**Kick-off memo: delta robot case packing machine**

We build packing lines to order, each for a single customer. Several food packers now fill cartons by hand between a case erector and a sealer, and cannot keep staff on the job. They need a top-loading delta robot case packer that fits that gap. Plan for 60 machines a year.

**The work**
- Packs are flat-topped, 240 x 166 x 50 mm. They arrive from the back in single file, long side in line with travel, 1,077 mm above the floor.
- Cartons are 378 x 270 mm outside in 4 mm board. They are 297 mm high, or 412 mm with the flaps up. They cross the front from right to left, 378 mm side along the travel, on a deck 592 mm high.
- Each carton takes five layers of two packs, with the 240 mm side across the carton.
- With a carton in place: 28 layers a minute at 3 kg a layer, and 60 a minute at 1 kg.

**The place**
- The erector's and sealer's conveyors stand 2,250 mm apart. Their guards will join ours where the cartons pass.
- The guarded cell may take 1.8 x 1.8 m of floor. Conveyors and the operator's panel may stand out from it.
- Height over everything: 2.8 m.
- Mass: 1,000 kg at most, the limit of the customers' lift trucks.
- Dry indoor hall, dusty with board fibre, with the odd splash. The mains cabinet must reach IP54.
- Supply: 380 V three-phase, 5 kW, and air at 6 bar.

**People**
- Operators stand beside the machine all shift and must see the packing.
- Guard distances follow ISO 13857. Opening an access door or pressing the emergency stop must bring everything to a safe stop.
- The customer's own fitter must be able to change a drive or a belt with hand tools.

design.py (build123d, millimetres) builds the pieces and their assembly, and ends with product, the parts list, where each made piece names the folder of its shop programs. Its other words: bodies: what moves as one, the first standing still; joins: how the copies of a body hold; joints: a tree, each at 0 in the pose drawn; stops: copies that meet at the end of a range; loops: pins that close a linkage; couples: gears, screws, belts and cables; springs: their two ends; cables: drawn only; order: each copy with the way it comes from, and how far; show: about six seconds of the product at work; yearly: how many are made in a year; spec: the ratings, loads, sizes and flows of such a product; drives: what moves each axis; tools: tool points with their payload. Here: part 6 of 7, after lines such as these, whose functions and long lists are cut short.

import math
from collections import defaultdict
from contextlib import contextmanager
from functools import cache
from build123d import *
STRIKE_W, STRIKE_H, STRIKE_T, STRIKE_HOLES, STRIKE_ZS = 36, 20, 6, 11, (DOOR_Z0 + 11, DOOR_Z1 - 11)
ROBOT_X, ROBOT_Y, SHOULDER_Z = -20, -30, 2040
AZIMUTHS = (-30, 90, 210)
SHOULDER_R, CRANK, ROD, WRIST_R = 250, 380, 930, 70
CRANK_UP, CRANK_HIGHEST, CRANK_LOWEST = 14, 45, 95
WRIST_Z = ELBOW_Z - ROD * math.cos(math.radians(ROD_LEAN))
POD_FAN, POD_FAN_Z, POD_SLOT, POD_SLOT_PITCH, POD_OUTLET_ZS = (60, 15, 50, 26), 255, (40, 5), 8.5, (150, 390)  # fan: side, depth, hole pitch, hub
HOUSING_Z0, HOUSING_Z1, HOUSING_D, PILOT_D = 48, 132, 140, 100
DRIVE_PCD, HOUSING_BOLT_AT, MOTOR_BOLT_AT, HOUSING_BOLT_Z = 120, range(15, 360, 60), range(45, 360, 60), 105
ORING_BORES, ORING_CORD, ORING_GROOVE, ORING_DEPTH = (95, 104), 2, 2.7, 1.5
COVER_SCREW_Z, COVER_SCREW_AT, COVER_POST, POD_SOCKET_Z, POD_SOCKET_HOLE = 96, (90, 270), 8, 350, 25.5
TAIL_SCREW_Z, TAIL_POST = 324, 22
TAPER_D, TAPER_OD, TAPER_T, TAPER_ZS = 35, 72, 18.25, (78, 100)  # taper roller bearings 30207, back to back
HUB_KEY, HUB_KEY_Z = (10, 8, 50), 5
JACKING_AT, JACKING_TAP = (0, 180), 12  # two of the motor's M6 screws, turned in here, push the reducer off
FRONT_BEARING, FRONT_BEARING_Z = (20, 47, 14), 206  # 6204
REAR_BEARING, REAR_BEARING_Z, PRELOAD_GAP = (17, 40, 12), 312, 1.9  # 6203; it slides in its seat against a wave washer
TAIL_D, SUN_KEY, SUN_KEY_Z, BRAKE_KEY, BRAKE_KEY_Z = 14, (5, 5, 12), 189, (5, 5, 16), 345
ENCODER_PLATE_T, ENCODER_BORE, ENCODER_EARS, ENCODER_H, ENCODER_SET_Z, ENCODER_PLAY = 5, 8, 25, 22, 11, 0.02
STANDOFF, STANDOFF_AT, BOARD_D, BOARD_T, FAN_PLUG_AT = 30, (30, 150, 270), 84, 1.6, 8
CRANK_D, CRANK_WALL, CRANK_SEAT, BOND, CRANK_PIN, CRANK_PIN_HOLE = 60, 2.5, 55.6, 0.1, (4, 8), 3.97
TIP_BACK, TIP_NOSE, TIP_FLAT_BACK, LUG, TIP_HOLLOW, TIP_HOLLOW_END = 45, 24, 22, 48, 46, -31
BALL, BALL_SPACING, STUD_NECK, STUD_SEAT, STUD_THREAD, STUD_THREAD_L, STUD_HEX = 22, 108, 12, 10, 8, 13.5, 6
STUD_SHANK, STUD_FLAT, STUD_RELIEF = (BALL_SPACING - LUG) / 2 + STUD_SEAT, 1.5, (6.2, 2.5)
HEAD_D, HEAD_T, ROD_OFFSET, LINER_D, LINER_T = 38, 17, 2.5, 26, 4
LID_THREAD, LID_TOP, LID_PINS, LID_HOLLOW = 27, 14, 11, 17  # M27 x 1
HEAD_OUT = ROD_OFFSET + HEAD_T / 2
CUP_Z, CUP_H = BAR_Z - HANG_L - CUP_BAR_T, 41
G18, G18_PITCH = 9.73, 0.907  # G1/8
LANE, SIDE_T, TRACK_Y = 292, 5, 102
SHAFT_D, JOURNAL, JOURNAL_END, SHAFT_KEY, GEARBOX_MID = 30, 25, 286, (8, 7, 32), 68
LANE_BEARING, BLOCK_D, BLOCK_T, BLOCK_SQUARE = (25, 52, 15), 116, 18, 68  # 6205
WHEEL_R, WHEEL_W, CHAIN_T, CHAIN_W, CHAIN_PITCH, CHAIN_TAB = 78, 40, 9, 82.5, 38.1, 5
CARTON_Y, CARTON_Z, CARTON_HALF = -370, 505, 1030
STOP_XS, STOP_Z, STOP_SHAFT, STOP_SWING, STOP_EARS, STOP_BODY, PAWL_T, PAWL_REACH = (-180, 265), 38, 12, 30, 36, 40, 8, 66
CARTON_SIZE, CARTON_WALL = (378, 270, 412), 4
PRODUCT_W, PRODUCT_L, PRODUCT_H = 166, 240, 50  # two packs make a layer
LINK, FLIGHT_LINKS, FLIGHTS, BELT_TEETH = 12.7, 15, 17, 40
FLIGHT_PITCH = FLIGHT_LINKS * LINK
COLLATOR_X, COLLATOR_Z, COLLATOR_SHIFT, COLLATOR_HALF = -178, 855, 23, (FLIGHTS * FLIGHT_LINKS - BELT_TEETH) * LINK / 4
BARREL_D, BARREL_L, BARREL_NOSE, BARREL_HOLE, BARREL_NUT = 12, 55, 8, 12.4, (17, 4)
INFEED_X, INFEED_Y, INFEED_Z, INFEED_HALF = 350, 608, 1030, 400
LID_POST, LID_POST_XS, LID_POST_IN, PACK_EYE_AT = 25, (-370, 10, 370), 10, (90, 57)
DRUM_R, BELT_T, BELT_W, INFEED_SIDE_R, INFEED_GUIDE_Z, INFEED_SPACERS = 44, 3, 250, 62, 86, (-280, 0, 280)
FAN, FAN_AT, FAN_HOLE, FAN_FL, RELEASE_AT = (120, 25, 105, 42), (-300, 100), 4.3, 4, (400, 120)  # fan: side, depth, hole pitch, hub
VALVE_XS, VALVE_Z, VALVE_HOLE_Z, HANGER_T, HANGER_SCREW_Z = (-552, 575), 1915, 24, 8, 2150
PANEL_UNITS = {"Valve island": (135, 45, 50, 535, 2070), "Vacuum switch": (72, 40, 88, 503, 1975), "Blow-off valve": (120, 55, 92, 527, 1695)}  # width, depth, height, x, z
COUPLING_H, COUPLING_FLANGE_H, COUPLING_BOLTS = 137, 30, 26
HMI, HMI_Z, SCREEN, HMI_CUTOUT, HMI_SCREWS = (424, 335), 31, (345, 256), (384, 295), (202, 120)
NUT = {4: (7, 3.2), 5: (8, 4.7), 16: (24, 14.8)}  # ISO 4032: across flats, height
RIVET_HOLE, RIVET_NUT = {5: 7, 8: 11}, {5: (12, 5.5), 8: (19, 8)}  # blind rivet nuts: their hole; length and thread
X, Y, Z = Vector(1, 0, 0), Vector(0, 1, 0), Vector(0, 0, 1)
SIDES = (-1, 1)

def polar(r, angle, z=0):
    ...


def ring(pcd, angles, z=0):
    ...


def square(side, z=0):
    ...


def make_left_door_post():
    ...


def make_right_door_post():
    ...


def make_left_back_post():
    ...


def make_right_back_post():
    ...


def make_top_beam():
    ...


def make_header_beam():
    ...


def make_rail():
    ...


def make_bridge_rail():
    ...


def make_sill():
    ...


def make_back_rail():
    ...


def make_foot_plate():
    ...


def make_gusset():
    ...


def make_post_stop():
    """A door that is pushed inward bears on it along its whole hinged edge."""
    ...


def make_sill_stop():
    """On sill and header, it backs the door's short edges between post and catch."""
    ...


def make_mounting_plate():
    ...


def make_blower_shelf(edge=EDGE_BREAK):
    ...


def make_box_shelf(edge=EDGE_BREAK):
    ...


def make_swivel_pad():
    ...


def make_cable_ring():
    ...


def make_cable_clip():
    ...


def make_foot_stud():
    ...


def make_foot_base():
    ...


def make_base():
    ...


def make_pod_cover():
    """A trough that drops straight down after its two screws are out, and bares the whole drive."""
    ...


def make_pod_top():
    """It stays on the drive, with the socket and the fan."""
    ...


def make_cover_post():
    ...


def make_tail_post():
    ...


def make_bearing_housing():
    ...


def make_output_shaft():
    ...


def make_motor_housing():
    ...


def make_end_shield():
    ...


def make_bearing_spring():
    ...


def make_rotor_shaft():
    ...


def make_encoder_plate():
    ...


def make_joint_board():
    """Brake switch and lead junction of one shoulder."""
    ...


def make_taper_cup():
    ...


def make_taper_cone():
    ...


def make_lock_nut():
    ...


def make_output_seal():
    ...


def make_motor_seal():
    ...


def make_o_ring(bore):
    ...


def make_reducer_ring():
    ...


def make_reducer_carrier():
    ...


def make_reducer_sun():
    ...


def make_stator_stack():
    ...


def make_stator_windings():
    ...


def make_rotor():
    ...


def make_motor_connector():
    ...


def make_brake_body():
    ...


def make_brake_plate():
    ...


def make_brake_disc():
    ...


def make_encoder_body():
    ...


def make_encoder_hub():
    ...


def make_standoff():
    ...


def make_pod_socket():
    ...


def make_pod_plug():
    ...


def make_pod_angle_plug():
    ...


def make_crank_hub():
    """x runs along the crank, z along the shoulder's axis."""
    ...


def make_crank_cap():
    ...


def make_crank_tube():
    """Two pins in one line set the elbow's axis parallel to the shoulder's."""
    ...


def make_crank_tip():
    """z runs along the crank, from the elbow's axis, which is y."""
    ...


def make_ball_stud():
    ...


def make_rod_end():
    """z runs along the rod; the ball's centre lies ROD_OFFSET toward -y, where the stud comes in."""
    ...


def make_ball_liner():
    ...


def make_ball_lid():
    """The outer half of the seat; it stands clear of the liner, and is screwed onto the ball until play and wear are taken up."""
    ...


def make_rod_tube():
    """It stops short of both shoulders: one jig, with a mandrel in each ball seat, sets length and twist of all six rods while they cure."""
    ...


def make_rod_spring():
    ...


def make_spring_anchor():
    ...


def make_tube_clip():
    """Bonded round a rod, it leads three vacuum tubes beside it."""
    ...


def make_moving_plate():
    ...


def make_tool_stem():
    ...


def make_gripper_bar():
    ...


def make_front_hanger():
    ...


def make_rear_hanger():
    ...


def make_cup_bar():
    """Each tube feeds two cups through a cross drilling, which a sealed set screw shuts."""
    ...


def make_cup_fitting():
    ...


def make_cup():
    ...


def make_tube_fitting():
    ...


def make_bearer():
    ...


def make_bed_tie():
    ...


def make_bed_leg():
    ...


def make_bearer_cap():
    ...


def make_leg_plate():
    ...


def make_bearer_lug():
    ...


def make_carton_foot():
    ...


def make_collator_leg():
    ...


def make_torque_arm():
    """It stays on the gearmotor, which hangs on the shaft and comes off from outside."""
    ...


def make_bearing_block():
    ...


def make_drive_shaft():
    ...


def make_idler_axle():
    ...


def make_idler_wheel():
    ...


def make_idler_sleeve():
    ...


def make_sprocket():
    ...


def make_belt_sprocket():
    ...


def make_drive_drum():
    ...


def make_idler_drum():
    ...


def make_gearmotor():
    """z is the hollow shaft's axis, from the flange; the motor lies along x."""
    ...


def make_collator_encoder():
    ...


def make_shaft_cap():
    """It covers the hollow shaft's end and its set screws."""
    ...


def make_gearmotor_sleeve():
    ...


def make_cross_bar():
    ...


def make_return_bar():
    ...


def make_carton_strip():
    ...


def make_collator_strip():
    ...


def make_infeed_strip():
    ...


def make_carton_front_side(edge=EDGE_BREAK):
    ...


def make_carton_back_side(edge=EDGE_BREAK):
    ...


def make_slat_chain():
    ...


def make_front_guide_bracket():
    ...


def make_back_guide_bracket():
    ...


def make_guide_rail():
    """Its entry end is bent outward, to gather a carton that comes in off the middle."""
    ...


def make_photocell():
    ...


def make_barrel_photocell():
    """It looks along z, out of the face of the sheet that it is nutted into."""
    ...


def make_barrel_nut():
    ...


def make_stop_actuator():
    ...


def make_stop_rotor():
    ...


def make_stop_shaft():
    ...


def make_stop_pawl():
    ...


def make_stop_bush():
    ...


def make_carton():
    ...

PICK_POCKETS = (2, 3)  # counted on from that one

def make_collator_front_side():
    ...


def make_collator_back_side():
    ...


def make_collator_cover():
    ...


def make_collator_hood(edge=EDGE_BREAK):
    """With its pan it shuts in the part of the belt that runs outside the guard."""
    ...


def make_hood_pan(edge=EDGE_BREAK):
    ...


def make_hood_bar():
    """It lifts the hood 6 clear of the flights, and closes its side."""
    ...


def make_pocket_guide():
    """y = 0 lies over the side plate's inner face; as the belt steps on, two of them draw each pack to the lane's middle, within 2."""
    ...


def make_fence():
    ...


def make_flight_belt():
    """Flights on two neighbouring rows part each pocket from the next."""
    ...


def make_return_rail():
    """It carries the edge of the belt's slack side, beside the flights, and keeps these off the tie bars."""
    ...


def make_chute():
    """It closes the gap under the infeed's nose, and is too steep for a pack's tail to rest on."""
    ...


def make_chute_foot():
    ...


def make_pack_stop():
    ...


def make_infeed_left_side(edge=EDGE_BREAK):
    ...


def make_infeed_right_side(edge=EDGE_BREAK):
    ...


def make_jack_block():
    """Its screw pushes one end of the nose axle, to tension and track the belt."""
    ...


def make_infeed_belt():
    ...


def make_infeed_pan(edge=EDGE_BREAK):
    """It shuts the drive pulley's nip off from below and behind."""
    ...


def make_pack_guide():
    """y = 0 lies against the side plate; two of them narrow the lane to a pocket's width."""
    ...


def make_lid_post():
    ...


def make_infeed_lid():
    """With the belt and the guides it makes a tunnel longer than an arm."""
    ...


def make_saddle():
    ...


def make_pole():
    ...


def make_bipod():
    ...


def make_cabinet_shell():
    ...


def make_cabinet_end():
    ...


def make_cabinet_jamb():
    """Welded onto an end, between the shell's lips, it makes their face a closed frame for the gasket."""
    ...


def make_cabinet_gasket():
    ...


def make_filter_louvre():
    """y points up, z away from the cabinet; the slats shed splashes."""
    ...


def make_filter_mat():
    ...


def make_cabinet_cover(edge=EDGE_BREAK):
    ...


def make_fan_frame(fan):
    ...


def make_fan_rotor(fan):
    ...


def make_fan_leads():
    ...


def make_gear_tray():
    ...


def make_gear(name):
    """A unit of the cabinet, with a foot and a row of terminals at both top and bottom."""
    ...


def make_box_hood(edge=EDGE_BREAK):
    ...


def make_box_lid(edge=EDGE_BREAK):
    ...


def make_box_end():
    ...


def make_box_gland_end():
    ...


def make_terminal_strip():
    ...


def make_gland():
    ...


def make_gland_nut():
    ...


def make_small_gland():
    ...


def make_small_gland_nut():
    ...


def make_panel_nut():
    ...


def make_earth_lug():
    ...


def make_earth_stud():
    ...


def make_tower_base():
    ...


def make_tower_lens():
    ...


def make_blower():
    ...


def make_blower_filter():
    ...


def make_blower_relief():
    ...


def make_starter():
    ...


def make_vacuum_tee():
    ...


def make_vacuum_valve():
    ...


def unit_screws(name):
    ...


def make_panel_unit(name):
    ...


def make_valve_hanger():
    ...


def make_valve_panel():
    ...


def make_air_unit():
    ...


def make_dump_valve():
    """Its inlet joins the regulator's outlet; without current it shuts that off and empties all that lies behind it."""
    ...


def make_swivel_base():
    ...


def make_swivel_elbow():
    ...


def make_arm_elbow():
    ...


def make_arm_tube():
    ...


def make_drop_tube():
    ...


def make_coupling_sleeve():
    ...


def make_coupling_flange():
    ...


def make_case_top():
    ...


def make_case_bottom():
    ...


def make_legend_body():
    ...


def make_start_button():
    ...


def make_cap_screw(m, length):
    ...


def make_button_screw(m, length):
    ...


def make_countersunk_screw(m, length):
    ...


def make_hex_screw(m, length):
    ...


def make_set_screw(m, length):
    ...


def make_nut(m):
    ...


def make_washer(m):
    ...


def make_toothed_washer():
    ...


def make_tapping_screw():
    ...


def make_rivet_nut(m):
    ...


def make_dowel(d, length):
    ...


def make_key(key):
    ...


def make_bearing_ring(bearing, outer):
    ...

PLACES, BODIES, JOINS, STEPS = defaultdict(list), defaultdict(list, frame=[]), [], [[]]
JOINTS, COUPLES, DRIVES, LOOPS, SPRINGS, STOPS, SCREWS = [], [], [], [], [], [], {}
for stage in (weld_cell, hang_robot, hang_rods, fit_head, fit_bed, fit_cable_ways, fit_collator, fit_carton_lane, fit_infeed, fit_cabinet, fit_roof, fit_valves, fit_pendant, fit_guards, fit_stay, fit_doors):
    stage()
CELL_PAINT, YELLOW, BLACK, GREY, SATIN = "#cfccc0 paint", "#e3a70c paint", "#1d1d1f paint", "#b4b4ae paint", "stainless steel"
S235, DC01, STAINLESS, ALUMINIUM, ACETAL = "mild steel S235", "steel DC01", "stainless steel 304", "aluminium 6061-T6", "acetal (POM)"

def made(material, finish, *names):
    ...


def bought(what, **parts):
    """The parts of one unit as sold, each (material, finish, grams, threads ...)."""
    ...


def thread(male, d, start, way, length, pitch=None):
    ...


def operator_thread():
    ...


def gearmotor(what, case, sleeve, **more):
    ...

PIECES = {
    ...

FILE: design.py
    **made("HDPE", "#3a3a38 plastic", "Carton strip", "Collator strip", "Infeed strip", "Return rail"),
    **made("HDPE", "#4f78b4 plastic", "Pack guide"),
    **made("aluminium 6063-T6", "#a5a5a3 paint", "Arm tube", "Drop tube"),
    **made("aluminium 6063-T6", "#d5d3d0 paint", "Case top", "Case bottom", "Case side", "Handle"),
    **made("aluminium 5052-H32", "#b0b0b0 paint", "Case face", "Case back"),
    **made("PA12", "#d9dbe0 plastic", "Tube clip"),
    **made(ALUMINIUM, "#3c3f44 paint", "Case corner"),
    **made(ALUMINIUM, "#a5a49e paint", "Handle holder"),
    **SCREWS,
    **{f"Nut M{m}": {"bought": f"ISO4032 M{m}"} for m in NUT},
    "Washer M8": {"bought": "ISO7089 M8"},
    "Earth stud": {"bought": "STUD M5x12"},
    **bought("large washer ISO 7093, 5.3 x 15 x 1.2", Washer_M5=("stainless steel", SATIN, 1.5)),
    **bought("hardened washer ISO 7089, 8.4 x 16 x 1.6, 300 HV", Clamp_washer=("steel C45", "blackened steel", 1.8)),
    **bought("tamper-proof button screw M5 x 12, pin in hexagon, with locking patch", Security_screw=("stainless steel", SATIN, 2.4, thread(True, 5, (0, 0, 0), -Z, 12))),
    "Tapping screw": {"bought": "TAPPING 4.2x9.5"},
    **bought("toothed lock washer DIN 6797 A 5.3", Toothed_washer=("spring steel", "zinc steel", 0.2)),
    **bought("blind rivet nut M5, reduced head, sheet 0.5-3, steel", Rivet_nut_M5=("zinc steel", "zinc steel", 1.6, thread(False, 5, (0, 0, -RIVET_NUT[5][0]), Z, RIVET_NUT[5][1]))),
    **bought("blind rivet nut M8, reduced head, sheet 3-5.5, stainless", Rivet_nut_M8=("stainless steel", SATIN, 5.5, thread(False, 8, (0, 0, -RIVET_NUT[8][0]), Z, RIVET_NUT[8][1]))),
    **bought("wave spring washer for bearing 6203, 39.6 x 33.2 x 0.5, 70 N", Bearing_spring=("spring steel", "bright steel", 1.4)),
    **bought("axial fan 120 x 120 x 25, 24 V, 135 m3/h", Fan_frame=("PBT-GF30", "black plastic", 102), Fan_rotor=("PBT-GF30", "dark grey plastic", 70), Fan_leads=("copper wire in pvc", "red plastic", 0.2)),
    **bought("louvred filter 125 x 125 with G3 mat and seal, for a 120 fan, IP54", Filter_louvre=("ABS V0", "light grey plastic", 95), Filter_mat=("felt", "white plastic", 4)),
    **bought("die-cut gasket 1020 x 528 x 3, self-adhesive closed-cell EPDM", Cabinet_gasket=("foam", "black rubber", 35)),
    **bought("axial fan 60 x 60 x 15, 24 V 2 W, 35 m3/h", Pod_fan_frame=("PBT-GF30", "black plastic", 25), Pod_fan_rotor=("PBT-GF30", "dark grey plastic", 17)),
    **bought("push-in rubber grommet for a 30 mm hole, 30 x 24, 3 mm panel", Grommet=("rubber", "black rubber", 4.5)),
    **{f"Dowel {size}": {"bought": f"ISO2338 {size}"} for size in ("12x28", "5x12", "4x8")},
    **{name: {"bought": f"parallel key DIN 6885 A {name[4:]}", "material": "steel C45", "finish": "steel"} for name in PLACES if name.startswith("Key ")},
    **{f"Bearing {size} {part}": {"bought": f"BEARING {size}"} for size in (6203, 6204, 6205) for part in ("outer", "inner")},
    **{name: {"bought": f"ORING {bore}x{ORING_CORD}"} for name, bore in zip(("O-ring", "Motor O-ring"), ORING_BORES)},
    **bought("taper roller bearing 30207, 35 x 72 x 18.25", Taper_cup=("bearing steel 100Cr6", "ground steel", 110), Taper_cone=("bearing steel 100Cr6", "ground steel", 225)),
    **bought("bearing nut KMK7 with locking insert, M35 x 1.5", Lock_nut=("steel C45", "blackened steel", 70, thread(False, TAPER_D, (0, 0, 0), Z, 9, 1.5))),
    **bought("rotary shaft seal 50 x 72 x 8, type A, nbr", Output_seal=("rubber", "black rubber", 36)),
    **bought("rotary shaft seal 18 x 35 x 7, type A, nbr", Motor_seal=("rubber", "black rubber", 9)),
    **bought("two-stage planetary reducer set 136, 25 : 1, 3 arcmin, 260 N m peak, with splined output bore 30, m 1 x 27",
             Reducer_ring=("alloy steel 42CrMo4", "blackened steel", 3900, *[thread(False, 6, p, Z, JACKING_TAP) for p in ring(DRIVE_PCD, JACKING_AT, HOUSING_Z1)]),
             Reducer_carrier=("case-hardening steel 16MnCr5", "steel", 1650), Reducer_sun=("case-hardening steel 16MnCr5", "steel", 42)),
    **bought("frameless servo motor 85 x 60, 220 V 1 kW, 3.2 N m, 9.6 N m peak, 3000 rpm, with thermistor",
             Stator_stack=("laminated silicon steel", "steel", 1530), Stator_windings=("copper, potted", "copper", 330), Rotor=("steel ring with neodymium magnets", "nickel", 560)),
    **bought("angled motor connector, M10 foot, 6 poles, 16 A", Motor_connector=("zinc", "nickel", 25, thread(True, 10, (0, 0, 0), -Z, 7))),
    **bought("spring-applied brake 4 N m, 24 V, bore 14, 87 x 42.3, flange", Brake_body=(S235, "zinc steel", 860), Brake_plate=(S235, "grey steel", 207), Brake_disc=("steel hub, aluminium disc with linings", "black", 80)),
    **bought("absolute multi-turn encoder 40 mm, hollow shaft 8, 17 bit, 5 V", Encoder_body=("aluminium", "black plastic", 55), Encoder_hub=("stainless steel", "steel", 18, thread(False, 3, (8, 0, ENCODER_SET_Z), -X, 4))),
    **bought("hexagon standoff M3 x 30, male and female", Standoff=("brass", "nickel", 6, thread(True, 3, (0, 0, 0), -Z, 4), thread(False, 3, (0, 0, STANDOFF), -Z, 8))),
    **bought("hexagon standoff M5 x 8, male and female", Cover_post=("brass", "nickel", 4, thread(True, 5, (0, 0, 0), -Z, 8), thread(False, 5, (0, 0, COVER_POST), -Z, 7))),
    **bought("hexagon standoff M5 x 22, male and female", Tail_post=("brass", "nickel", 10, thread(True, 5, (0, 0, 0), -Z, 8), thread(False, 5, (0, 0, TAIL_POST), -Z, 7))),
    **bought("hexagon standoff M5 x 25, male and female", Lid_post=("brass", "nickel", 11, thread(True, 5, (0, 0, 0), -Z, 8), thread(False, 5, (0, 0, LID_POST), -Z, 7))),
    **bought("M23 hybrid servo panel socket, keyed, 20 A", Pod_socket=("zinc", "nickel", 60, thread(True, 25, (0, 0, 0), -Z, 15, 1.5))),
    **bought("M23 hybrid servo plug, keyed, 20 A", Pod_plug=("zinc", "nickel", 130)),
    **bought("M23 hybrid servo plug, angled, keyed, 20 A", Pod_angle_plug=("zinc", "nickel", 160)),
    **bought("screw-on cable ring 64 x 32, nylon", Cable_ring=("PA6", "light grey plastic", 12)),
    **bought("screw-on cable holder 26 x 16, nylon", Cable_clip=("PA6", "light grey plastic", 5)),
    **bought("spring anchor screw M4", Spring_anchor=("stainless steel", SATIN, 3, thread(True, 4, (0, 0, 0), -Z, 8))),
    **bought("bellows suction cup 30 mm, 2.5 folds, silicone, G1/8 male with flow check valve, 21 N at -60 kPa", Cup_fitting=("brass", "nickel", 12.5, thread(True, G18, (0, 0, 0), Z, 7.5, G18_PITCH)), Cup=("silicone rubber", "#6fbe2a rubber", 5.1)),
    **bought("push-in pneumatic fitting G1/8, 10 mm tube, straight", Tube_fitting=("brass", "nickel", 20, thread(True, G18, (0, 0, 0), -Z, 6, G18_PITCH))),
    **bought("levelling foot M16 x 100, base 80, 800 kg", Foot_stud=("zinc steel", "zinc steel", 216, thread(True, 16, (0, 0, 0), Z, 100)), Foot_base=("pa6", "grey plastic", 30)),
    **gearmotor("0.18 kW, 40 : 1, 35 rpm, 30 N m", "Gearmotor", "Gearmotor sleeve"),
    **gearmotor("0.37 kW, 30 : 1, 93 rpm, 30 N m, with 1024-line encoder", "Collator gearmotor", "Collator sleeve", Collator_encoder=("aluminium", "black plastic", 250)),
    **gearmotor("0.37 kW, 15 : 1, 187 rpm, 16 N m", "Infeed gearmotor", "Infeed sleeve"),
    **bought("protective cap for the hollow shaft of a worm gear size 40", Shaft_cap=("PP", "black plastic", 18)),
    **bought("slat chain sprocket, 25 teeth, bore 30, keyed", Sprocket=("PA6", "black plastic", 780, thread(False, 8, (0, 28, -0.75 * WHEEL_W), -Y, 13))),
    **bought("sprocket for modular belt of 12.7 pitch, 40 teeth, bore 30, keyed", Belt_sprocket=("PA6", "black plastic", 760, thread(False, 8, (0, 28, -0.75 * WHEEL_W), -Y, 13))),
    **bought("conveyor drive pulley 88 x 250, bore 30, keyed", Drive_drum=("aluminium", "aluminium", 1700, thread(False, 8, (0, DRUM_R, TRACK_Y), -Y, 29))),
    **bought("conveyor tail pulley 88 x 250, plain bearings 30", Idler_drum=("aluminium", "aluminium", 1750)),
    **bought("acetal slat chain K325 with guide tabs, 38.1 pitch", Slat_chain=(ACETAL, "white plastic", 3900)),
    **bought("modular plastic belt 280 wide, 12.7 pitch, 255 rows, flights with 30 mm indents on two of every fifteen", Flight_belt=("PP", "#8d8d88 plastic", 5600)),
    **bought("polyurethane conveyor belt 250 x 3, endless", Infeed_belt=("TPU", "#23368c plastic", 1600)),
    **bought("bipod conveyor base with clamp for 48 mm tube, levelling feet", Bipod=("PA6-GF30", "black plastic", 1500)),
    **bought("pneumatic double-vane rotary actuator with set stops, hollow shaft 12, 5 N m at 6 bar", Stop_actuator=("aluminium", "aluminium", 260), Stop_rotor=("stainless steel", "steel", 130, thread(False, 5, (0, -12, STOP_BODY + 7), Y, 6))),
    **bought("flanged plastic bush 12 x 14 x 7", Stop_bush=(ACETAL, "black plastic", 1)),
    **bought("photocell 24 V with background suppression, set to 150 mm", Photocell=("PBT-GF30", "#cfc9a6 plastic", 30)),
    **bought("laser photocell 24 V with background suppression, set to 60 mm", Flight_sensor=("PBT-GF30", "#cfc9a6 plastic", 30)),
    **bought("photocell M12 x 55, 24 V, with background suppression, set to 100 mm", Barrel_photocell=("brass", "nickel", 25, thread(True, BARREL_D, (0, 0, BARREL_NOSE), -Z, BARREL_L, 1))),
    **bought("hex lock nut M12x1, 17 across flats, 4 high", Barrel_nut=("brass", "nickel", 4, thread(False, BARREL_D, (0, 0, 0), Z, BARREL_NUT[1], 1))),
    **bought("corrugated carton 378 x 270 x 297", Carton=("card", "#a87c4c paint", 480)),
    **bought("stop hinge 65 x 66, opens 90 degrees", Hinge_fixed_leaf=("stainless steel", SATIN, 110), Hinge_moving_leaf=("stainless steel", SATIN, 75)),
    **bought("push-to-open magnetic door catch 40 N with two-channel safety switch, 24 V", Door_catch=("stainless steel", SATIN, 50)),
    **bought("coded safety actuator and keeper 36 x 20 x 6, two M5", Door_strike=("stainless steel 430", SATIN, 30, *[thread(False, 5, (s * STRIKE_HOLES, 0, 0), Y, STRIKE_T) for s in SIDES])),
    **bought("servo amplifier 220 V 1 kW, 6 A, 18 A peak, safe torque off", Servo_amplifier=("PC-ABS V0", "dark grey plastic", 1700)),
    **bought("motion controller and PLC 24 V, EtherCAT, 32 inputs, 24 outputs", Controller=("PC-ABS V0", "grey plastic", 1400)),
    **bought("switching power supply 24 V 10 A", Power_supply=("aluminium", "aluminium", 900)),
    **bought("safety relay 24 V, two channels, monitored manual reset with feedback loop, instant and 0.2 s delayed contacts", Safety_relay=("PA6 V0", "yellow plastic", 380)),
    **bought("electronic fuse block 24 V, ten ways of 2 A", Fuse_block=("PA6 V0", "grey plastic", 180)),
    **bought("circuit breaker 3 poles 10 A", Drive_breaker=("PA6 V0", "white plastic", 350)),
    **bought("brake release push button 22 mm, 4 NO, with legend holder", Release_body=("PA6 V0", "black plastic", 50, operator_thread()), Release_button=("PA6 V0", "blue plastic", 8)),
    **bought("vector frequency inverter 380 V 0.4 kW, with encoder input", Inverter=("PC-ABS V0", "black plastic", 900)),
    **bought("contactor 3 poles 25 A with mirror contact, coil 24 V", Contactor=("PA6 V0", "grey plastic", 420)),
    **bought("circuit breaker 3 poles 16 A, lockable", Breaker=("PA6 V0", "white plastic", 350)),
    **bought("circuit breaker 2 poles 6 A", Control_breaker=("PA6 V0", "white plastic", 230)),
    **bought("shrouded terminal block, 12 ways, 32 A", Mains_terminals=("PA6 V0", "grey plastic", 240)),
    **bought("ring terminal M5, 2.5 to 6 mm2", Earth_lug=("copper", "tin", 1.5)),
    **bought("terminal strip on rail, 25 double ways, 24 A", Terminal_strip=("PA6 V0", "grey plastic", 650)),
    **bought("cable gland M25 x 1.5, nylon, IP68", Gland=("pa6", "light grey plastic", 19, thread(True, 25, (0, 0, 0), -Z, 12, 1.5))),
    **bought("hex lock nut M25x1.5, 30 across flats, 3.5 high", Gland_nut=("brass", "nickel", 8, thread(False, 25, (0, 0, 0), Z, 3.5, 1.5))),
    **bought("cable gland M12 x 1.5, nylon, IP68", Small_gland=("pa6", "light grey plastic", 3.5, thread(True, 12, (0, 0, 0), -Z, 8, 1.5))),
    **bought("hex lock nut M12x1.5, 15 across flats, 3 high", Small_gland_nut=("brass", "nickel", 2, thread(False, 12, (0, 0, 0), Z, 3, 1.5))),
    **bought("hex lock nut M22x1, 26 across flats, 2.5 high", Panel_nut=("brass", "nickel", 4, thread(False, 22, (0, 0, 0), Z, 2.5, 1))),
    **bought("signal tower 45 mm, three lamps, 24 V 3 W", Tower_base=("ABS", "white plastic", 90, thread(True, 22, (0, 0, 0), -Z, 10, 1)), Amber_lens=("PC", "#e07a10 plastic", 25), Green_lens=("PC", "#0fae76 plastic", 25), Red_lens=("PC", "#d0101c plastic", 25)),
    **bought("oil-free rotary vane vacuum blower 380 V 0.75 kW, 25 m3/h, with inlet filter and relief valve set to -60 kPa", Blower=("cast iron", "#8e8e8c paint", 25000), Blower_filter=(DC01, BLACK, 600), Blower_relief=("aluminium", "#2aa0d0 paint", 90)),
    **bought("enclosed motor starter 380 V 2.5 A with overload trip", Starter=("ABS V0", "#8f8f8f plastic", 1300)),
    **bought("vacuum manifold, 36 mm inlet, two 20 mm outlets", Vacuum_tee=("aluminium", "aluminium", 420)),

    **bought("3/2 vacuum valve 24 V 5 W, three 10 mm push-in outlets, blow-off and gauge ports", Vacuum_valve=("aluminium", "#c9bfae paint", 380, *[thread(False, 5, (0, 0, s * VALVE_HOLE_Z), Y, 12) for s in SIDES])),
    **{key: value for name, what in zip(PANEL_UNITS, ("valve island, five 5/2 valves, 24 V", "two-channel vacuum switch 24 V", "blow-off valve block 24 V with filter"))
       for key, value in bought(what, **{name: ("PBT-GF30", "#cfcba4 plastic", 450, *[thread(False, 5, (x - PANEL_UNITS[name][3], 0, 0), -Y, 12) for x, _ in unit_screws(name)])}).items()},
    **bought("filter regulator G1/2 with shut-off, gauge and bracket, 10 bar", Air_unit=("aluminium", "#2b2d30 paint", 650)),
    **bought("two-channel safety dump valve 3/2, G1/2, 24 V, closed without current, with silencer and bracket", Dump_valve=("aluminium", "#4a4d52 paint", 550)),
    **bought("support arm roof swivel 70 x 70 with friction brake and stops", Swivel_base=("aluminium A380", GREY, 1100), Swivel_elbow=("aluminium A380", GREY, 1900)),
    **bought("support arm elbow 70 x 70, 90 degrees", Arm_elbow=("aluminium A380", GREY, 2100)),
    **bought("support arm enclosure coupling 70 x 70 with friction brake and stops", Coupling_sleeve=("aluminium A380", GREY, 950), Coupling_flange=("aluminium A380", GREY, 750, *[thread(False, 6, p, Z, 14) for p in square(2 * COUPLING_BOLTS)])),
    **bought("ribbed tube plug 32", Handle_plug=("LDPE", "#a5a49e plastic", 4)),
    **bought("touch panel 17 inch, 24 V 30 W", Panel_body=("PC-ABS", "#d4d2cb plastic", 3900, *[thread(False, 4, (s * HMI_SCREWS[0], t * HMI_SCREWS[1], 0), Z, 6) for s in SIDES for t in SIDES]), Panel_tape=("foam", "black rubber", 3), Panel_glass=("glass", "#555b64 paint", 440)),
    **bought("main switch 3 poles 25 A with earth terminal, 22 mm mounting", Switch_plate=("PA6 V0", "#e5a812 plastic", 150, operator_thread()), Switch_knob=("PA6 V0", "#c4140f plastic", 30)),
    **bought("reset push button 22 mm, 2 NO, with legend holder", Start_body=("PA6 V0", "black plastic", 40, operator_thread()), Start_button=("PA6 V0", "white plastic", 8)),
    **bought("selector switch 22 mm, two places, with legend holder", Selector_body=("PA6 V0", "#55585c plastic", 40, operator_thread()), Selector_knob=("PA6 V0", "black plastic", 8)),
    **bought("emergency stop 22 mm, twist release, 2 NC", Stop_body=("PA6 V0", "grey plastic", 50, operator_thread()), Stop_mushroom=("PA6 V0", "#a81820 plastic", 14)),
}
PIECES["Cup"]["flexible"] = PIECES["Grommet"]["flexible"] = PIECES["Bearing spring"]["flexible"] = PIECES["Carton"]["prop"] = True
PIECES["Ball stud"]["threads"] = [thread(True, STUD_THREAD, (0, 0, -STUD_SHANK - STUD_RELIEF[1]), -Z, STUD_THREAD_L - STUD_RELIEF[1])]
PIECES["Crank tip"]["threads"] = [thread(False, STUD_THREAD, (0, STUD_SEAT - LUG / 2, 0), Y, LUG - 2 * STUD_SEAT)]
PIECES["Moving plate"]["threads"] = [thread(False, STUD_THREAD, polar(WRIST_R, a) - polar(LUG / 2 - STUD_SEAT, a + 90), polar(1, a + 90), LUG - 2 * STUD_SEAT) for a in AZIMUTHS]
PIECES["Ball lid"]["threads"] = [thread(True, LID_THREAD, (0, 0, 2.5), Z, LID_TOP - 2.5, 1)]
PIECES["Rod end"]["threads"] = [thread(False, LID_THREAD, (0, HEAD_T / 2, 0), -Y, HEAD_OUT - 1, 1)]
# The screws that carry the shoulders' torque, the cranks' clamp screws among them, are class 12.9; these, the ball studs, the set screws and all screws of the head have thread lock.
for name in ("Cap screw M6x90", "Cap screw M8x35", "Cap screw M16x40", "Countersunk screw M10x30"):
    PIECES[name]["finish"] = "blackened steel"


def cups_at(x, y, z, seconds, steady=False, **more):
    move = {}
    for n, azimuth in enumerate(AZIMUTHS, 1):
        p = Vector(x - ROBOT_X, y - ROBOT_Y, z + WRIST_Z - CUP_Z + CUP_H - SHOULDER_Z).rotate(Axis.Z, -azimuth) + X * (WRIST_R - SHOULDER_R)
        reach = math.hypot(p.X, p.Z)
        down = math.atan2(-p.Z, p.X) - math.acos((CRANK**2 + reach**2 + p.Y**2 - ROD**2) / (2 * CRANK * reach))
        move[f"J{n}"] = round(math.degrees(down) + CRANK_UP, 1)
    return {"move": move | more, "seconds": seconds, **({"steady": True} if steady else {})}


PICK_Z, PLACE_Z = (deck + WHEEL_R + CHAIN_T + PRODUCT_H for deck in (COLLATOR_Z, CARTON_Z + 2 * CARTON_WALL))
TRAVEL_Z = CUP_Z - CUP_H - 5
PICK_X, PICK_Y = INFEED_X - sum(PICK_POCKETS) / 2 * FLIGHT_PITCH, 0  # over the flights between two packs, midway between the pocket guides
POCKET_TURN = 360 * FLIGHT_LINKS / BELT_TEETH
PLUNGE = [TRAVEL_Z + (PLACE_Z - TRAVEL_Z) * k / 6 for k in range(7)]  # straight down to the carton's floor

if __name__ == "__main__":
    assembly = Compound(children=[
        *[place * piece for piece in [make_left_door_post()] for place in PLACES["Left door post"]],  # Left door post
        *[place * piece for piece in [make_right_door_post()] for place in PLACES["Right door post"]],  # Right door post
        *[place * piece for piece in [make_left_back_post()] for place in PLACES["Left back post"]],  # Left back post
        *[place * piece for piece in [make_right_back_post()] for place in PLACES["Right back post"]],  # Right back post
        *[place * piece for piece in [make_foot_plate()] for place in PLACES["Foot plate"]],  # Foot plate
        *[place * piece for piece in [make_sill()] for place in PLACES["Sill"]],  # Sill
        *[place * piece for piece in [make_gusset()] for place in PLACES["Gusset"]],  # Gusset
        *[place * piece for piece in [make_post_stop()] for place in PLACES["Post stop"]],  # Post stop
        *[place * piece for piece in [make_sill_stop()] for place in PLACES["Sill stop"]],  # Sill stop
        *[place * piece for piece in [make_back_rail()] for place in PLACES["Back rail"]],  # Back rail
        *[place * piece for piece in [make_rail()] for place in PLACES["Rail"]],  # Rail
        *[place * piece for piece in [make_header_beam()] for place in PLACES["Header beam"]],  # Header beam
        *[place * piece for piece in [make_top_beam()] for place in PLACES["Top beam"]],  # Top beam
        *[place * piece for piece in [make_bridge_rail()] for place in PLACES["Bridge rail"]],  # Bridge rail
        *[place * piece for piece in [make_mounting_plate()] for place in PLACES["Mounting plate"]],  # Mounting plate
        *[place * piece for piece in [make_blower_shelf()] for place in PLACES["Blower shelf"]],  # Blower shelf
        *[place * piece for piece in [make_box_shelf()] for place in PLACES["Box shelf"]],  # Box shelf
        *[place * piece for piece in [make_swivel_pad()] for place in PLACES["Swivel pad"]],  # Swivel pad
        *[place * piece for piece in [make_foot_stud()] for place in PLACES["Foot stud"]],  # Foot stud
        *[place * piece for piece in [make_foot_base()] for place in PLACES["Foot base"]],  # Foot base
        *[place * piece for piece in [make_nut(16)] for place in PLACES["Nut M16"]],  # Nut M16
        *[place * piece for piece in [make_base()] for place in PLACES["Base"]],  # Base
        *[place * piece for piece in [make_dowel(12, 28)] for place in PLACES["Dowel 12x28"]],  # Dowel 12x28
        *[place * piece for piece in [make_dowel(5, 12)] for place in PLACES["Dowel 5x12"]],  # Dowel 5x12
        *[place * piece for piece in [make_bearing_housing()] for place in PLACES["Bearing housing"]],  # Bearing housing
        *[place * piece for piece in [make_set_screw(8, 10)] for place in PLACES["Set screw M8x10"]],  # Set screw M8x10
        *[place * piece for piece in [make_taper_cup()] for place in PLACES["Taper cup"]],  # Taper cup
        *[place * piece for piece in [make_taper_cone()] for place in PLACES["Taper cone"]],  # Taper cone
        *[place * piece for piece in [make_output_shaft()] for place in PLACES["Output shaft"]],  # Output shaft
        *[place * piece for piece in [make_lock_nut()] for place in PLACES["Lock nut"]],  # Lock nut
        *[place * piece for piece in [make_output_seal()] for place in PLACES["Output seal"]],  # Output seal
        *[place * piece for piece in [make_cap_screw(8, 35)] for place in PLACES["Cap screw M8x35"]],  # Cap screw M8x35
        *[place * piece for piece in [make_reducer_ring()] for place in PLACES["Reducer ring"]],  # Reducer ring
        *[place * piece for piece in [make_reducer_carrier()] for place in PLACES["Reducer carrier"]],  # Reducer carrier
        *[place * piece for piece in [make_o_ring(ORING_BORES[0])] for place in PLACES["O-ring"]],  # O-ring
        *[place * piece for piece in [make_o_ring(ORING_BORES[1])] for place in PLACES["Motor O-ring"]],  # Motor O-ring
        *[place * piece for piece in [make_motor_housing()] for place in PLACES["Motor housing"]],  # Motor housing
        *[place * piece for piece in [make_stator_stack()] for place in PLACES["Stator stack"]],  # Stator stack
        *[place * piece for piece in [make_stator_windings()] for place in PLACES["Stator windings"]],  # Stator windings
        *[place * piece for piece in [make_rotor_shaft()] for place in PLACES["Rotor shaft"]],  # Rotor shaft
        *[place * piece for piece in [make_bearing_ring(FRONT_BEARING, True)] for place in PLACES["Bearing 6204 outer"]],  # Bearing 6204 outer
        *[place * piece for piece in [make_bearing_ring(FRONT_BEARING, False)] for place in PLACES["Bearing 6204 inner"]],  # Bearing 6204 inner
        *[place * piece for piece in [make_rotor()] for place in PLACES["Rotor"]],  # Rotor
        *[place * piece for piece in [make_bearing_ring(REAR_BEARING, True)] for place in PLACES["Bearing 6203 outer"]],  # Bearing 6203 outer
        *[place * piece for piece in [make_bearing_ring(REAR_BEARING, False)] for place in PLACES["Bearing 6203 inner"]],  # Bearing 6203 inner
        *[place * piece for piece in [make_bearing_spring()] for place in PLACES["Bearing spring"]],  # Bearing spring
        *[place * piece for piece in [make_end_shield()] for place in PLACES["End shield"]],  # End shield
        *[place * piece for piece in [make_motor_seal()] for place in PLACES["Motor seal"]],  # Motor seal
        *[place * piece for piece in [make_cap_screw(4, 20)] for place in PLACES["Cap screw M4x20"]],  # Cap screw M4x20
        *[place * piece for piece in [make_motor_connector()] for place in PLACES["Motor connector"]],  # Motor connector
        *[place * piece for piece in [make_key(SUN_KEY)] for place in PLACES["Key 5x5x12"]],  # Key 5x5x12
        *[place * piece for piece in [make_key(BRAKE_KEY)] for place in PLACES["Key 5x5x16"]],  # Key 5x5x16
        *[place * piece for piece in [make_reducer_sun()] for place in PLACES["Reducer sun"]],  # Reducer sun
        *[place * piece for piece in [make_brake_body()] for place in PLACES["Brake body"]],  # Brake body
        *[place * piece for piece in [make_brake_plate()] for place in PLACES["Brake plate"]],  # Brake plate
        *[place * piece for piece in [make_brake_disc()] for place in PLACES["Brake disc"]],  # Brake disc
        *[place * piece for piece in [make_encoder_plate()] for place in PLACES["Encoder plate"]],  # Encoder plate
        *[place * piece for piece in [make_cap_screw(4, 55)] for place in PLACES["Cap screw M4x55"]],  # Cap screw M4x55
        *[place * piece for piece in [make_encoder_body()] for place in PLACES["Encoder body"]],  # Encoder body
        *[place * piece for piece in [make_encoder_hub()] for place in PLACES["Encoder hub"]],  # Encoder hub
        *[place * piece for piece in [make_set_screw(3, 3)] for place in PLACES["Set screw M3x3"]],  # Set screw M3x3
        *[place * piece for piece in [make_cap_screw(3, 8)] for place in PLACES["Cap screw M3x8"]],  # Cap screw M3x8
        *[place * piece for piece in [make_standoff()] for place in PLACES["Standoff"]],  # Standoff
        *[place * piece for piece in [make_joint_board()] for place in PLACES["Joint board"]],  # Joint board
        *[place * piece for piece in [make_cap_screw(6, 90)] for place in PLACES["Cap screw M6x90"]],  # Cap screw M6x90
        *[place * piece for piece in [make_cover_post()] for place in PLACES["Cover post"]],  # Cover post
        *[place * piece for piece in [make_tail_post()] for place in PLACES["Tail post"]],  # Tail post
        *[place * piece for piece in [make_pod_top()] for place in PLACES["Pod top"]],  # Pod top
        *[place * piece for piece in [make_pod_socket()] for place in PLACES["Pod socket"]],  # Pod socket
        *[place * piece for piece in [make_gland_nut()] for place in PLACES["Gland nut"]],  # Gland nut
        *[place * piece for piece in [make_fan_frame(POD_FAN)] for place in PLACES["Pod fan frame"]],  # Pod fan frame
        *[place * piece for piece in [make_fan_rotor(POD_FAN)] for place in PLACES["Pod fan rotor"]],  # Pod fan rotor
        *[place * piece for piece in [make_button_screw(4, 25)] for place in PLACES["Button screw M4x25"]],  # Button screw M4x25
        *[place * piece for piece in [make_nut(4)] for place in PLACES["Nut M4"]],  # Nut M4
        *[place * piece for piece in [make_button_screw(5, 10)] for place in PLACES["Button screw M5x10"]],  # Button screw M5x10
        *[place * piece for piece in [make_key(HUB_KEY)] for place in PLACES["Key 10x8x50"]],  # Key 10x8x50
        *[place * piece for piece in [make_cap_screw(16, 40)] for place in PLACES["Cap screw M16x40"]],  # Cap screw M16x40
        *[place * piece for piece in [make_crank_hub()] for place in PLACES["Crank hub"]],  # Crank hub
        *[place * piece for piece in [make_crank_tube()] for place in PLACES["Crank tube"]],  # Crank tube
        *[place * piece for piece in [make_crank_tip()] for place in PLACES["Crank tip"]],  # Crank tip
        *[place * piece for piece in [make_dowel(*CRANK_PIN)] for place in PLACES["Dowel 4x8"]],  # Dowel 4x8
        *[place * piece for piece in [make_crank_cap()] for place in PLACES["Crank cap"]],  # Crank cap
        *[place * piece for piece in [make_washer(8)] for place in PLACES["Clamp washer"]],  # Clamp washer
        *[place * piece for piece in [make_countersunk_screw(10, 30)] for place in PLACES["Countersunk screw M10x30"]],  # Countersunk screw M10x30
        *[place * piece for piece in [make_cap_screw(8, 30)] for place in PLACES["Cap screw M8x30"]],  # Cap screw M8x30
        *[place * piece for piece in [make_pod_angle_plug()] for place in PLACES["Pod angle plug"]],  # Pod angle plug
        *[place * piece for piece in [make_pod_cover()] for place in PLACES["Pod cover"]],  # Pod cover
        *[place * piece for piece in [make_pod_plug()] for place in PLACES["Pod plug"]],  # Pod plug
        *[place * piece for piece in [make_rod_tube()] for place in PLACES["Rod tube"]],  # Rod tube
        *[place * piece for piece in [make_tube_clip()] for place in PLACES["Tube clip"]],  # Tube clip
        *[place * piece for piece in [make_rod_end()] for place in PLACES["Rod end"]],  # Rod end
        *[place * piece for piece in [make_spring_anchor()] for place in PLACES["Spring anchor"]],  # Spring anchor
        *[place * piece for piece in [make_ball_liner()] for place in PLACES["Ball liner"]],  # Ball liner
        *[place * piece for piece in [make_ball_stud()] for place in PLACES["Ball stud"]],  # Ball stud
        *[place * piece for piece in [make_moving_plate()] for place in PLACES["Moving plate"]],  # Moving plate
        *[place * piece for piece in [make_ball_lid()] for place in PLACES["Ball lid"]],  # Ball lid
        *[place * piece for piece in [make_set_screw(3, 5)] for place in PLACES["Set screw M3x5"]],  # Set screw M3x5
        *[place * piece for piece in [make_rod_spring()] for place in PLACES["Rod spring"]],  # Rod spring
        *[place * piece for piece in [make_tool_stem()] for place in PLACES["Tool stem"]],  # Tool stem
        *[place * piece for piece in [make_gripper_bar()] for place in PLACES["Gripper bar"]],  # Gripper bar
        *[place * piece for piece in [make_front_hanger()] for place in PLACES["Front hanger"]],  # Front hanger
        *[place * piece for piece in [make_rear_hanger()] for place in PLACES["Rear hanger"]],  # Rear hanger
        *[place * piece for piece in [make_cap_screw(6, 20)] for place in PLACES["Cap screw M6x20"]],  # Cap screw M6x20
        *[place * piece for piece in [make_cup_bar()] for place in PLACES["Cup bar"]],  # Cup bar
        *[place * piece for piece in [make_set_screw(6, 6)] for place in PLACES["Set screw M6x6"]],  # Set screw M6x6
        *[place * piece for piece in [make_tube_fitting()] for place in PLACES["Tube fitting"]],  # Tube fitting
        *[place * piece for piece in [make_cap_screw(6, 30)] for place in PLACES["Cap screw M6x30"]],  # Cap screw M6x30
        *[place * piece for piece in [make_cup_fitting()] for place in PLACES["Cup fitting"]],  # Cup fitting
        *[place * piece for piece in [make_cup()] for place in PLACES["Cup"]],  # Cup
        *[place * piece for piece in [make_cap_screw(5, 80)] for place in PLACES["Cap screw M5x80"]],  # Cap screw M5x80
        *[place * piece for piece in [make_rivet_nut(8)] for place in PLACES["Rivet nut M8"]],  # Rivet nut M8
        *[place * piece for piece in [make_bearer()] for place in PLACES["Bearer"]],  # Bearer
        *[place * piece for piece in [make_bed_tie()] for place in PLACES["Bed tie"]],  # Bed tie
        *[place * piece for piece in [make_bearer_cap()] for place in PLACES["Bearer cap"]],  # Bearer cap
        *[place * piece for piece in [make_bearer_lug()] for place in PLACES["Bearer lug"]],  # Bearer lug
        *[place * piece for piece in [make_bed_leg()] for place in PLACES["Bed leg"]],  # Bed leg
        *[place * piece for piece in [make_leg_plate()] for place in PLACES["Leg plate"]],  # Leg plate
        *[place * piece for piece in [make_washer(8)] for place in PLACES["Washer M8"]],  # Washer M8
        *[place * piece for piece in [make_cable_ring()] for place in PLACES["Cable ring"]],  # Cable ring
        *[place * piece for piece in [make_cable_clip()] for place in PLACES["Cable clip"]],  # Cable clip
        *[place * piece for piece in [make_collator_leg()] for place in PLACES["Collator leg"]],  # Collator leg
        *[place * piece for piece in [make_cap_screw(8, 25)] for place in PLACES["Cap screw M8x25"]],  # Cap screw M8x25
        *[place * piece for piece in [make_bearing_block()] for place in PLACES["Bearing block"]],  # Bearing block
        *[place * piece for piece in [make_bearing_ring(LANE_BEARING, True)] for place in PLACES["Bearing 6205 outer"]],  # Bearing 6205 outer
        *[place * piece for piece in [make_bearing_ring(LANE_BEARING, False)] for place in PLACES["Bearing 6205 inner"]],  # Bearing 6205 inner
        *[place * piece for piece in [make_collator_front_side()] for place in PLACES["Collator front side"]],  # Collator front side
        *[place * piece for piece in [make_button_screw(8, 20)] for place in PLACES["Button screw M8x20"]],  # Button screw M8x20
        *[place * piece for piece in [make_return_rail()] for place in PLACES["Return rail"]],  # Return rail
        *[place * piece for piece in [make_button_screw(6, 20)] for place in PLACES["Button screw M6x20"]],  # Button screw M6x20
        *[place * piece for piece in [make_cross_bar()] for place in PLACES["Cross bar"]],  # Cross bar
        *[place * piece for piece in [make_drive_shaft()] for place in PLACES["Drive shaft"]],  # Drive shaft
        *[place * piece for piece in [make_key(SHAFT_KEY)] for place in PLACES["Key 8x7x32"]],  # Key 8x7x32
        *[place * piece for piece in [make_belt_sprocket()] for place in PLACES["Belt sprocket"]],  # Belt sprocket
        *[place * piece for piece in [make_idler_axle()] for place in PLACES["Idler axle"]],  # Idler axle
        *[place * piece for piece in [make_idler_sleeve()] for place in PLACES["Idler sleeve"]],  # Idler sleeve
        *[place * piece for piece in [make_idler_wheel()] for place in PLACES["Idler wheel"]],  # Idler wheel
        *[place * piece for piece in [make_button_screw(10, 20)] for place in PLACES["Button screw M10x20"]],  # Button screw M10x20
        *[place * piece for piece in [make_collator_strip()] for place in PLACES["Collator strip"]],  # Collator strip
        *[place * piece for piece in [make_countersunk_screw(6, 20)] for place in PLACES["Countersunk screw M6x20"]],  # Countersunk screw M6x20
        *[place * piece for piece in [make_flight_belt()] for place in PLACES["Flight belt"]],  # Flight belt
        *[place * piece for piece in [make_collator_back_side()] for place in PLACES["Collator back side"]],  # Collator back side
        *[place * piece for piece in [make_gearmotor()] for place in PLACES["Collator gearmotor"]],  # Collator gearmotor
        *[place * piece for piece in [make_gearmotor_sleeve()] for place in PLACES["Collator sleeve"]],  # Collator sleeve
        *[place * piece for piece in [make_collator_encoder()] for place in PLACES["Collator encoder"]],  # Collator encoder
        *[place * piece for piece in [make_torque_arm()] for place in PLACES["Torque arm"]],  # Torque arm
        *[place * piece for piece in [make_set_screw(6, 8)] for place in PLACES["Set screw M6x8"]],  # Set screw M6x8
        *[place * piece for piece in [make_shaft_cap()] for place in PLACES["Shaft cap"]],  # Shaft cap
        *[place * piece for piece in [make_button_screw(4, 10)] for place in PLACES["Button screw M4x10"]],  # Button screw M4x10
        *[place * piece for piece in [make_photocell()] for place in PLACES["Flight sensor"]],  # Flight sensor
        *[place * piece for piece in [make_cap_screw(4, 10)] for place in PLACES["Cap screw M4x10"]],  # Cap screw M4x10
        *[place * piece for piece in [make_collator_cover()] for place in PLACES["Collator cover"]],  # Collator cover
        *[place * piece for piece in [make_hood_bar()] for place in PLACES["Hood bar"]],  # Hood bar
        *[place * piece for piece in [make_collator_hood()] for place in PLACES["Collator hood"]],  # Collator hood
        *[place * piece for piece in [make_hood_pan()] for place in PLACES["Hood pan"]],  # Hood pan
        *[place * piece for piece in [make_pocket_guide()] for place in PLACES["Pocket guide"]],  # Pocket guide
        *[place * piece for piece in [make_button_screw(5, 8)] for place in PLACES["Button screw M5x8"]],  # Button screw M5x8
        *[place * piece for piece in [make_fence()] for place in PLACES["Fence"]],  # Fence
        *[place * piece for piece in [make_barrel_photocell()] for place in PLACES["Barrel photocell"]],  # Barrel photocell
        *[place * piece for piece in [make_barrel_nut()] for place in PLACES["Barrel nut"]],  # Barrel nut
        *[place * piece for piece in [make_pack_stop()] for place in PLACES["Pack stop"]],  # Pack stop
        *[place * piece for piece in [make_cap_screw(5, 35)] for place in PLACES["Cap screw M5x35"]],  # Cap screw M5x35
        *[place * piece for piece in [make_chute_foot()] for place in PLACES["Chute foot"]],  # Chute foot
        *[place * piece for piece in [make_chute()] for place in PLACES["Chute"]],  # Chute
        *[place * piece for piece in [make_cap_screw(5, 20)] for place in PLACES["Cap screw M5x20"]],  # Cap screw M5x20
        *[place * piece for piece in [make_carton_front_side()] for place in PLACES["Carton front side"]],  # Carton front side
        *[place * piece for piece in [make_sprocket()] for place in PLACES["Sprocket"]],  # Sprocket
        *[place * piece for piece in [make_return_bar()] for place in PLACES["Return bar"]],  # Return bar
        *[place * piece for piece in [make_stop_shaft()] for place in PLACES["Stop shaft"]],  # Stop shaft
        *[place * piece for piece in [make_stop_pawl()] for place in PLACES["Stop pawl"]],  # Stop pawl
        *[place * piece for piece in [make_button_screw(6, 16)] for place in PLACES["Button screw M6x16"]],  # Button screw M6x16
        *[place * piece for piece in [make_carton_strip()] for place in PLACES["Carton strip"]],  # Carton strip
        *[place * piece for piece in [make_slat_chain()] for place in PLACES["Slat chain"]],  # Slat chain
        *[place * piece for piece in [make_carton_back_side()] for place in PLACES["Carton back side"]],  # Carton back side
        *[place * piece for piece in [make_gearmotor()] for place in PLACES["Gearmotor"]],  # Gearmotor
        *[place * piece for piece in [make_gearmotor_sleeve()] for place in PLACES["Gearmotor sleeve"]],  # Gearmotor sleeve
        *[place * piece for piece in [make_stop_bush()] for place in PLACES["Stop bush"]],  # Stop bush
        *[place * piece for piece in [make_stop_actuator()] for place in PLACES["Stop actuator"]],  # Stop actuator
        *[place * piece for piece in [make_stop_rotor()] for place in PLACES["Stop rotor"]],  # Stop rotor
        *[place * piece for piece in [make_cap_screw(5, 12)] for place in PLACES["Cap screw M5x12"]],  # Cap screw M5x12
        *[place * piece for piece in [make_set_screw(5, 6)] for place in PLACES["Set screw M5x6"]],  # Set screw M5x6
        *[place * piece for piece in [make_front_guide_bracket()] for place in PLACES["Front guide bracket"]],  # Front guide bracket
        *[place * piece for piece in [make_button_screw(5, 14)] for place in PLACES["Button screw M5x14"]],  # Button screw M5x14
        *[place * piece for piece in [make_guide_rail()] for place in PLACES["Guide rail"]],  # Guide rail
        *[place * piece for piece in [make_button_screw(5, 16)] for place in PLACES["Button screw M5x16"]],  # Button screw M5x16
        *[place * piece for piece in [make_back_guide_bracket()] for place in PLACES["Back guide bracket"]],  # Back guide bracket
        *[place * piece for piece in [make_photocell()] for place in PLACES["Photocell"]],  # Photocell
        *[place * piece for piece in [make_carton_foot()] for place in PLACES["Carton foot"]],  # Carton foot
        *[place * piece for piece in [make_hex_screw(8, 25)] for place in PLACES["Hex screw M8x25"]],  # Hex screw M8x25
        *[place * piece for piece in [make_carton()] for place in PLACES["Carton"]],  # Carton
        *[place * piece for piece in [make_bipod()] for place in PLACES["Bipod"]],  # Bipod
        *[place * piece for piece in [make_pole()] for place in PLACES["Pole"]],  # Pole
        *[place * piece for piece in [make_saddle()] for place in PLACES["Saddle"]],  # Saddle
        *[place * piece for piece in [make_infeed_left_side()] for place in PLACES["Infeed left side"]],  # Infeed left side
        *[place * piece for piece in [make_jack_block()] for place in PLACES["Jack block"]],  # Jack block
        *[place * piece for piece in [make_drive_drum()] for place in PLACES["Drive drum"]],  # Drive drum
        *[place * piece for piece in [make_idler_drum()] for place in PLACES["Idler drum"]],  # Idler drum
        *[place * piece for piece in [make_infeed_pan()] for place in PLACES["Infeed pan"]],  # Infeed pan
        *[place * piece for piece in [make_cap_screw(10, 20)] for place in PLACES["Cap screw M10x20"]],  # Cap screw M10x20
        *[place * piece for piece in [make_nut(5)] for place in PLACES["Nut M5"]],  # Nut M5
        *[place * piece for piece in [make_hex_screw(5, 40)] for place in PLACES["Hex screw M5x40"]],  # Hex screw M5x40
        *[place * piece for piece in [make_infeed_strip()] for place in PLACES["Infeed strip"]],  # Infeed strip
        *[place * piece for piece in [make_infeed_belt()] for place in PLACES["Infeed belt"]],  # Infeed belt
        *[place * piece for piece in [make_infeed_right_side()] for place in PLACES["Infeed right side"]],  # Infeed right side
        *[place * piece for piece in [make_gearmotor()] for place in PLACES["Infeed gearmotor"]],  # Infeed gearmotor
        *[place * piece for piece in [make_gearmotor_sleeve()] for place in PLACES["Infeed sleeve"]],  # Infeed sleeve
        *[place * piece for piece in [make_pack_guide()] for place in PLACES["Pack guide"]],  # Pack guide
        *[place * piece for piece in [make_lid_post()] for place in PLACES["Lid post"]],  # Lid post
        *[place * piece for piece in [make_infeed_lid()] for place in PLACES["Infeed lid"]],  # Infeed lid
        *[place * piece for piece in [make_cabinet_shell()] for place in PLACES["Cabinet shell"]],  # Cabinet shell
        *[place * piece for piece in [make_gear_tray()] for place in PLACES["Gear tray"]],  # Gear tray
        *[place * piece for piece in [make_earth_stud()] for place in PLACES["Earth stud"]],  # Earth stud
        *[place * piece for piece in [make_cabinet_end()] for place in PLACES["Cabinet end"]],  # Cabinet end
        *[place * piece for piece in [make_cabinet_jamb()] for place in PLACES["Cabinet jamb"]],  # Cabinet jamb
        *[place * piece for piece in [make_rivet_nut(5)] for place in PLACES["Rivet nut M5"]],  # Rivet nut M5
        *[place * piece for piece in [make_gland()] for place in PLACES["Gland"]],  # Gland
        *[place * piece for piece in [make_small_gland()] for place in PLACES["Small gland"]],  # Small gland
        *[place * piece for piece in [make_small_gland_nut()] for place in PLACES["Small gland nut"]],  # Small gland nut
        *[place * piece for piece in [make_gear("Servo amplifier")] for place in PLACES["Servo amplifier"]],  # Servo amplifier
        *[place * piece for piece in [make_gear("Controller")] for place in PLACES["Controller"]],  # Controller
        *[place * piece for piece in [make_gear("Power supply")] for place in PLACES["Power supply"]],  # Power supply
        *[place * piece for piece in [make_gear("Fuse block")] for place in PLACES["Fuse block"]],  # Fuse block
        *[place * piece for piece in [make_gear("Safety relay")] for place in PLACES["Safety relay"]],  # Safety relay
        *[place * piece for piece in [make_gear("Inverter")] for place in PLACES["Inverter"]],  # Inverter
        *[place * piece for piece in [make_gear("Contactor")] for place in PLACES["Contactor"]],  # Contactor
        *[place * piece for piece in [make_gear("Breaker")] for place in PLACES["Breaker"]],  # Breaker
        *[place * piece for piece in [make_gear("Control breaker")] for place in PLACES["Control breaker"]],  # Control breaker
        *[place * piece for piece in [make_gear("Drive breaker")] for place in PLACES["Drive breaker"]],  # Drive breaker
        *[place * piece for piece in [make_gear("Mains terminals")] for place in PLACES["Mains terminals"]],  # Mains terminals
        *[place * piece for piece in [make_tapping_screw()] for place in PLACES["Tapping screw"]],  # Tapping screw
        *[place * piece for piece in [make_toothed_washer()] for place in PLACES["Toothed washer"]],  # Toothed washer
        *[place * piece for piece in [make_earth_lug()] for place in PLACES["Earth lug"]],  # Earth lug
        *[place * piece for piece in [make_cabinet_cover()] for place in PLACES["Cabinet cover"]],  # Cabinet cover
        *[place * piece for piece in [make_cabinet_gasket()] for place in PLACES["Cabinet gasket"]],  # Cabinet gasket
        *[place * piece for piece in [make_filter_louvre()] for place in PLACES["Filter louvre"]],  # Filter louvre
        *[place * piece for piece in [make_filter_mat()] for place in PLACES["Filter mat"]],  # Filter mat
        *[place * piece for piece in [make_fan_frame(FAN)] for place in PLACES["Fan frame"]],  # Fan frame
        *[place * piece for piece in [make_fan_rotor(FAN)] for place in PLACES["Fan rotor"]],  # Fan rotor
        *[place * piece for piece in [make_fan_leads()] for place in PLACES["Fan leads"]],  # Fan leads
        *[place * piece for piece in [make_legend_body()] for place in PLACES["Release body"]],  # Release body
        *[place * piece for piece in [make_start_button()] for place in PLACES["Release button"]],  # Release button
        *[place * piece for piece in [make_panel_nut()] for place in PLACES["Panel nut"]],  # Panel nut
        *[place * piece for piece in [make_terminal_strip()] for place in PLACES["Terminal strip"]],  # Terminal strip
        *[place * piece for piece in [make_box_hood()] for place in PLACES["Box hood"]],  # Box hood
        *[place * piece for piece in [make_box_end()] for place in PLACES["Box end"]],  # Box end
        *[place * piece for piece in [make_box_gland_end()] for place in PLACES["Box gland end"]],  # Box gland end
        *[place * piece for piece in [make_tower_base()] for place in PLACES["Tower base"]],  # Tower base
        *[place * piece for piece in [make_tower_lens()] for place in PLACES["Amber lens"]],  # Amber lens
        *[place * piece for piece in [make_tower_lens()] for place in PLACES["Green lens"]],  # Green lens
        *[place * piece for piece in [make_tower_lens()] for place in PLACES["Red lens"]],  # Red lens
        *[place * piece for piece in [make_box_lid()] for place in PLACES["Box lid"]],  # Box lid
        *[place * piece for piece in [make_blower()] for place in PLACES["Blower"]],  # Blower
        *[place * piece for piece in [make_blower_filter()] for place in PLACES["Blower filter"]],  # Blower filter
        *[place * piece for piece in [make_blower_relief()] for place in PLACES["Blower relief"]],  # Blower relief
        *[place * piece for piece in [make_hex_screw(8, 12)] for place in PLACES["Hex screw M8x12"]],  # Hex screw M8x12
        *[place * piece for piece in [make_starter()] for place in PLACES["Starter"]],  # Starter
        *[place * piece for piece in [make_vacuum_tee()] for place in PLACES["Vacuum tee"]],  # Vacuum tee
        *[place * piece for piece in [make_button_screw(6, 10)] for place in PLACES["Button screw M6x10"]],  # Button screw M6x10
        *[place * piece for piece in [make_valve_hanger()] for place in PLACES["Valve hanger"]],  # Valve hanger
        *[place * piece for piece in [make_vacuum_valve()] for place in PLACES["Vacuum valve"]],  # Vacuum valve
        *[place * piece for piece in [make_valve_panel()] for place in PLACES["Valve panel"]],  # Valve panel
        *[place * piece for piece in [make_panel_unit("Valve island")] for place in PLACES["Valve island"]],  # Valve island
        *[place * piece for piece in [make_panel_unit("Vacuum switch")] for place in PLACES["Vacuum switch"]],  # Vacuum switch
        *[place * piece for piece in [make_panel_unit("Blow-off valve")] for place in PLACES["Blow-off valve"]],  # Blow-off valve
        *[place * piece for piece in [make_air_unit()] for place in PLACES["Air unit"]],  # Air unit
        *[place * piece for piece in [make_dump_valve()] for place in PLACES["Dump valve"]],  # Dump valve
        *[place * piece for piece in [make_swivel_base()] for place in PLACES["Swivel base"]],  # Swivel base
        *[place * piece for piece in [make_swivel_elbow()] for place in PLACES["Swivel elbow"]],  # Swivel elbow
        *[place * piece for piece in [make_hex_screw(8, 20)] for place in PLACES["Hex screw M8x20"]],  # Hex screw M8x20

        *[place * piece for piece in [make_arm_tube()] for place in PLACES["Arm tube"]],  # Arm tube
        *[place * piece for piece in [make_arm_elbow()] for place in PLACES["Arm elbow"]],  # Arm elbow
        *[place * piece for piece in [make_drop_tube()] for place in PLACES["Drop tube"]],  # Drop tube
        *[place * piece for piece in [make_coupling_sleeve()] for place in PLACES["Coupling sleeve"]],  # Coupling sleeve
        *[place * piece for piece in [make_coupling_flange()] for place in PLACES["Coupling flange"]],  # Coupling flange
        *[place * piece for piece in [make_button_screw(8, 30)] for place in PLACES["Button screw M8x30"]],  # Button screw M8x30
        *[place * piece for piece in [make_case_top()] for place in PLACES["Case top"]],  # Case top
        *[place * piece for piece in [make_case_bottom()] for place in PLACES["Case bottom"]],  # Case bottom
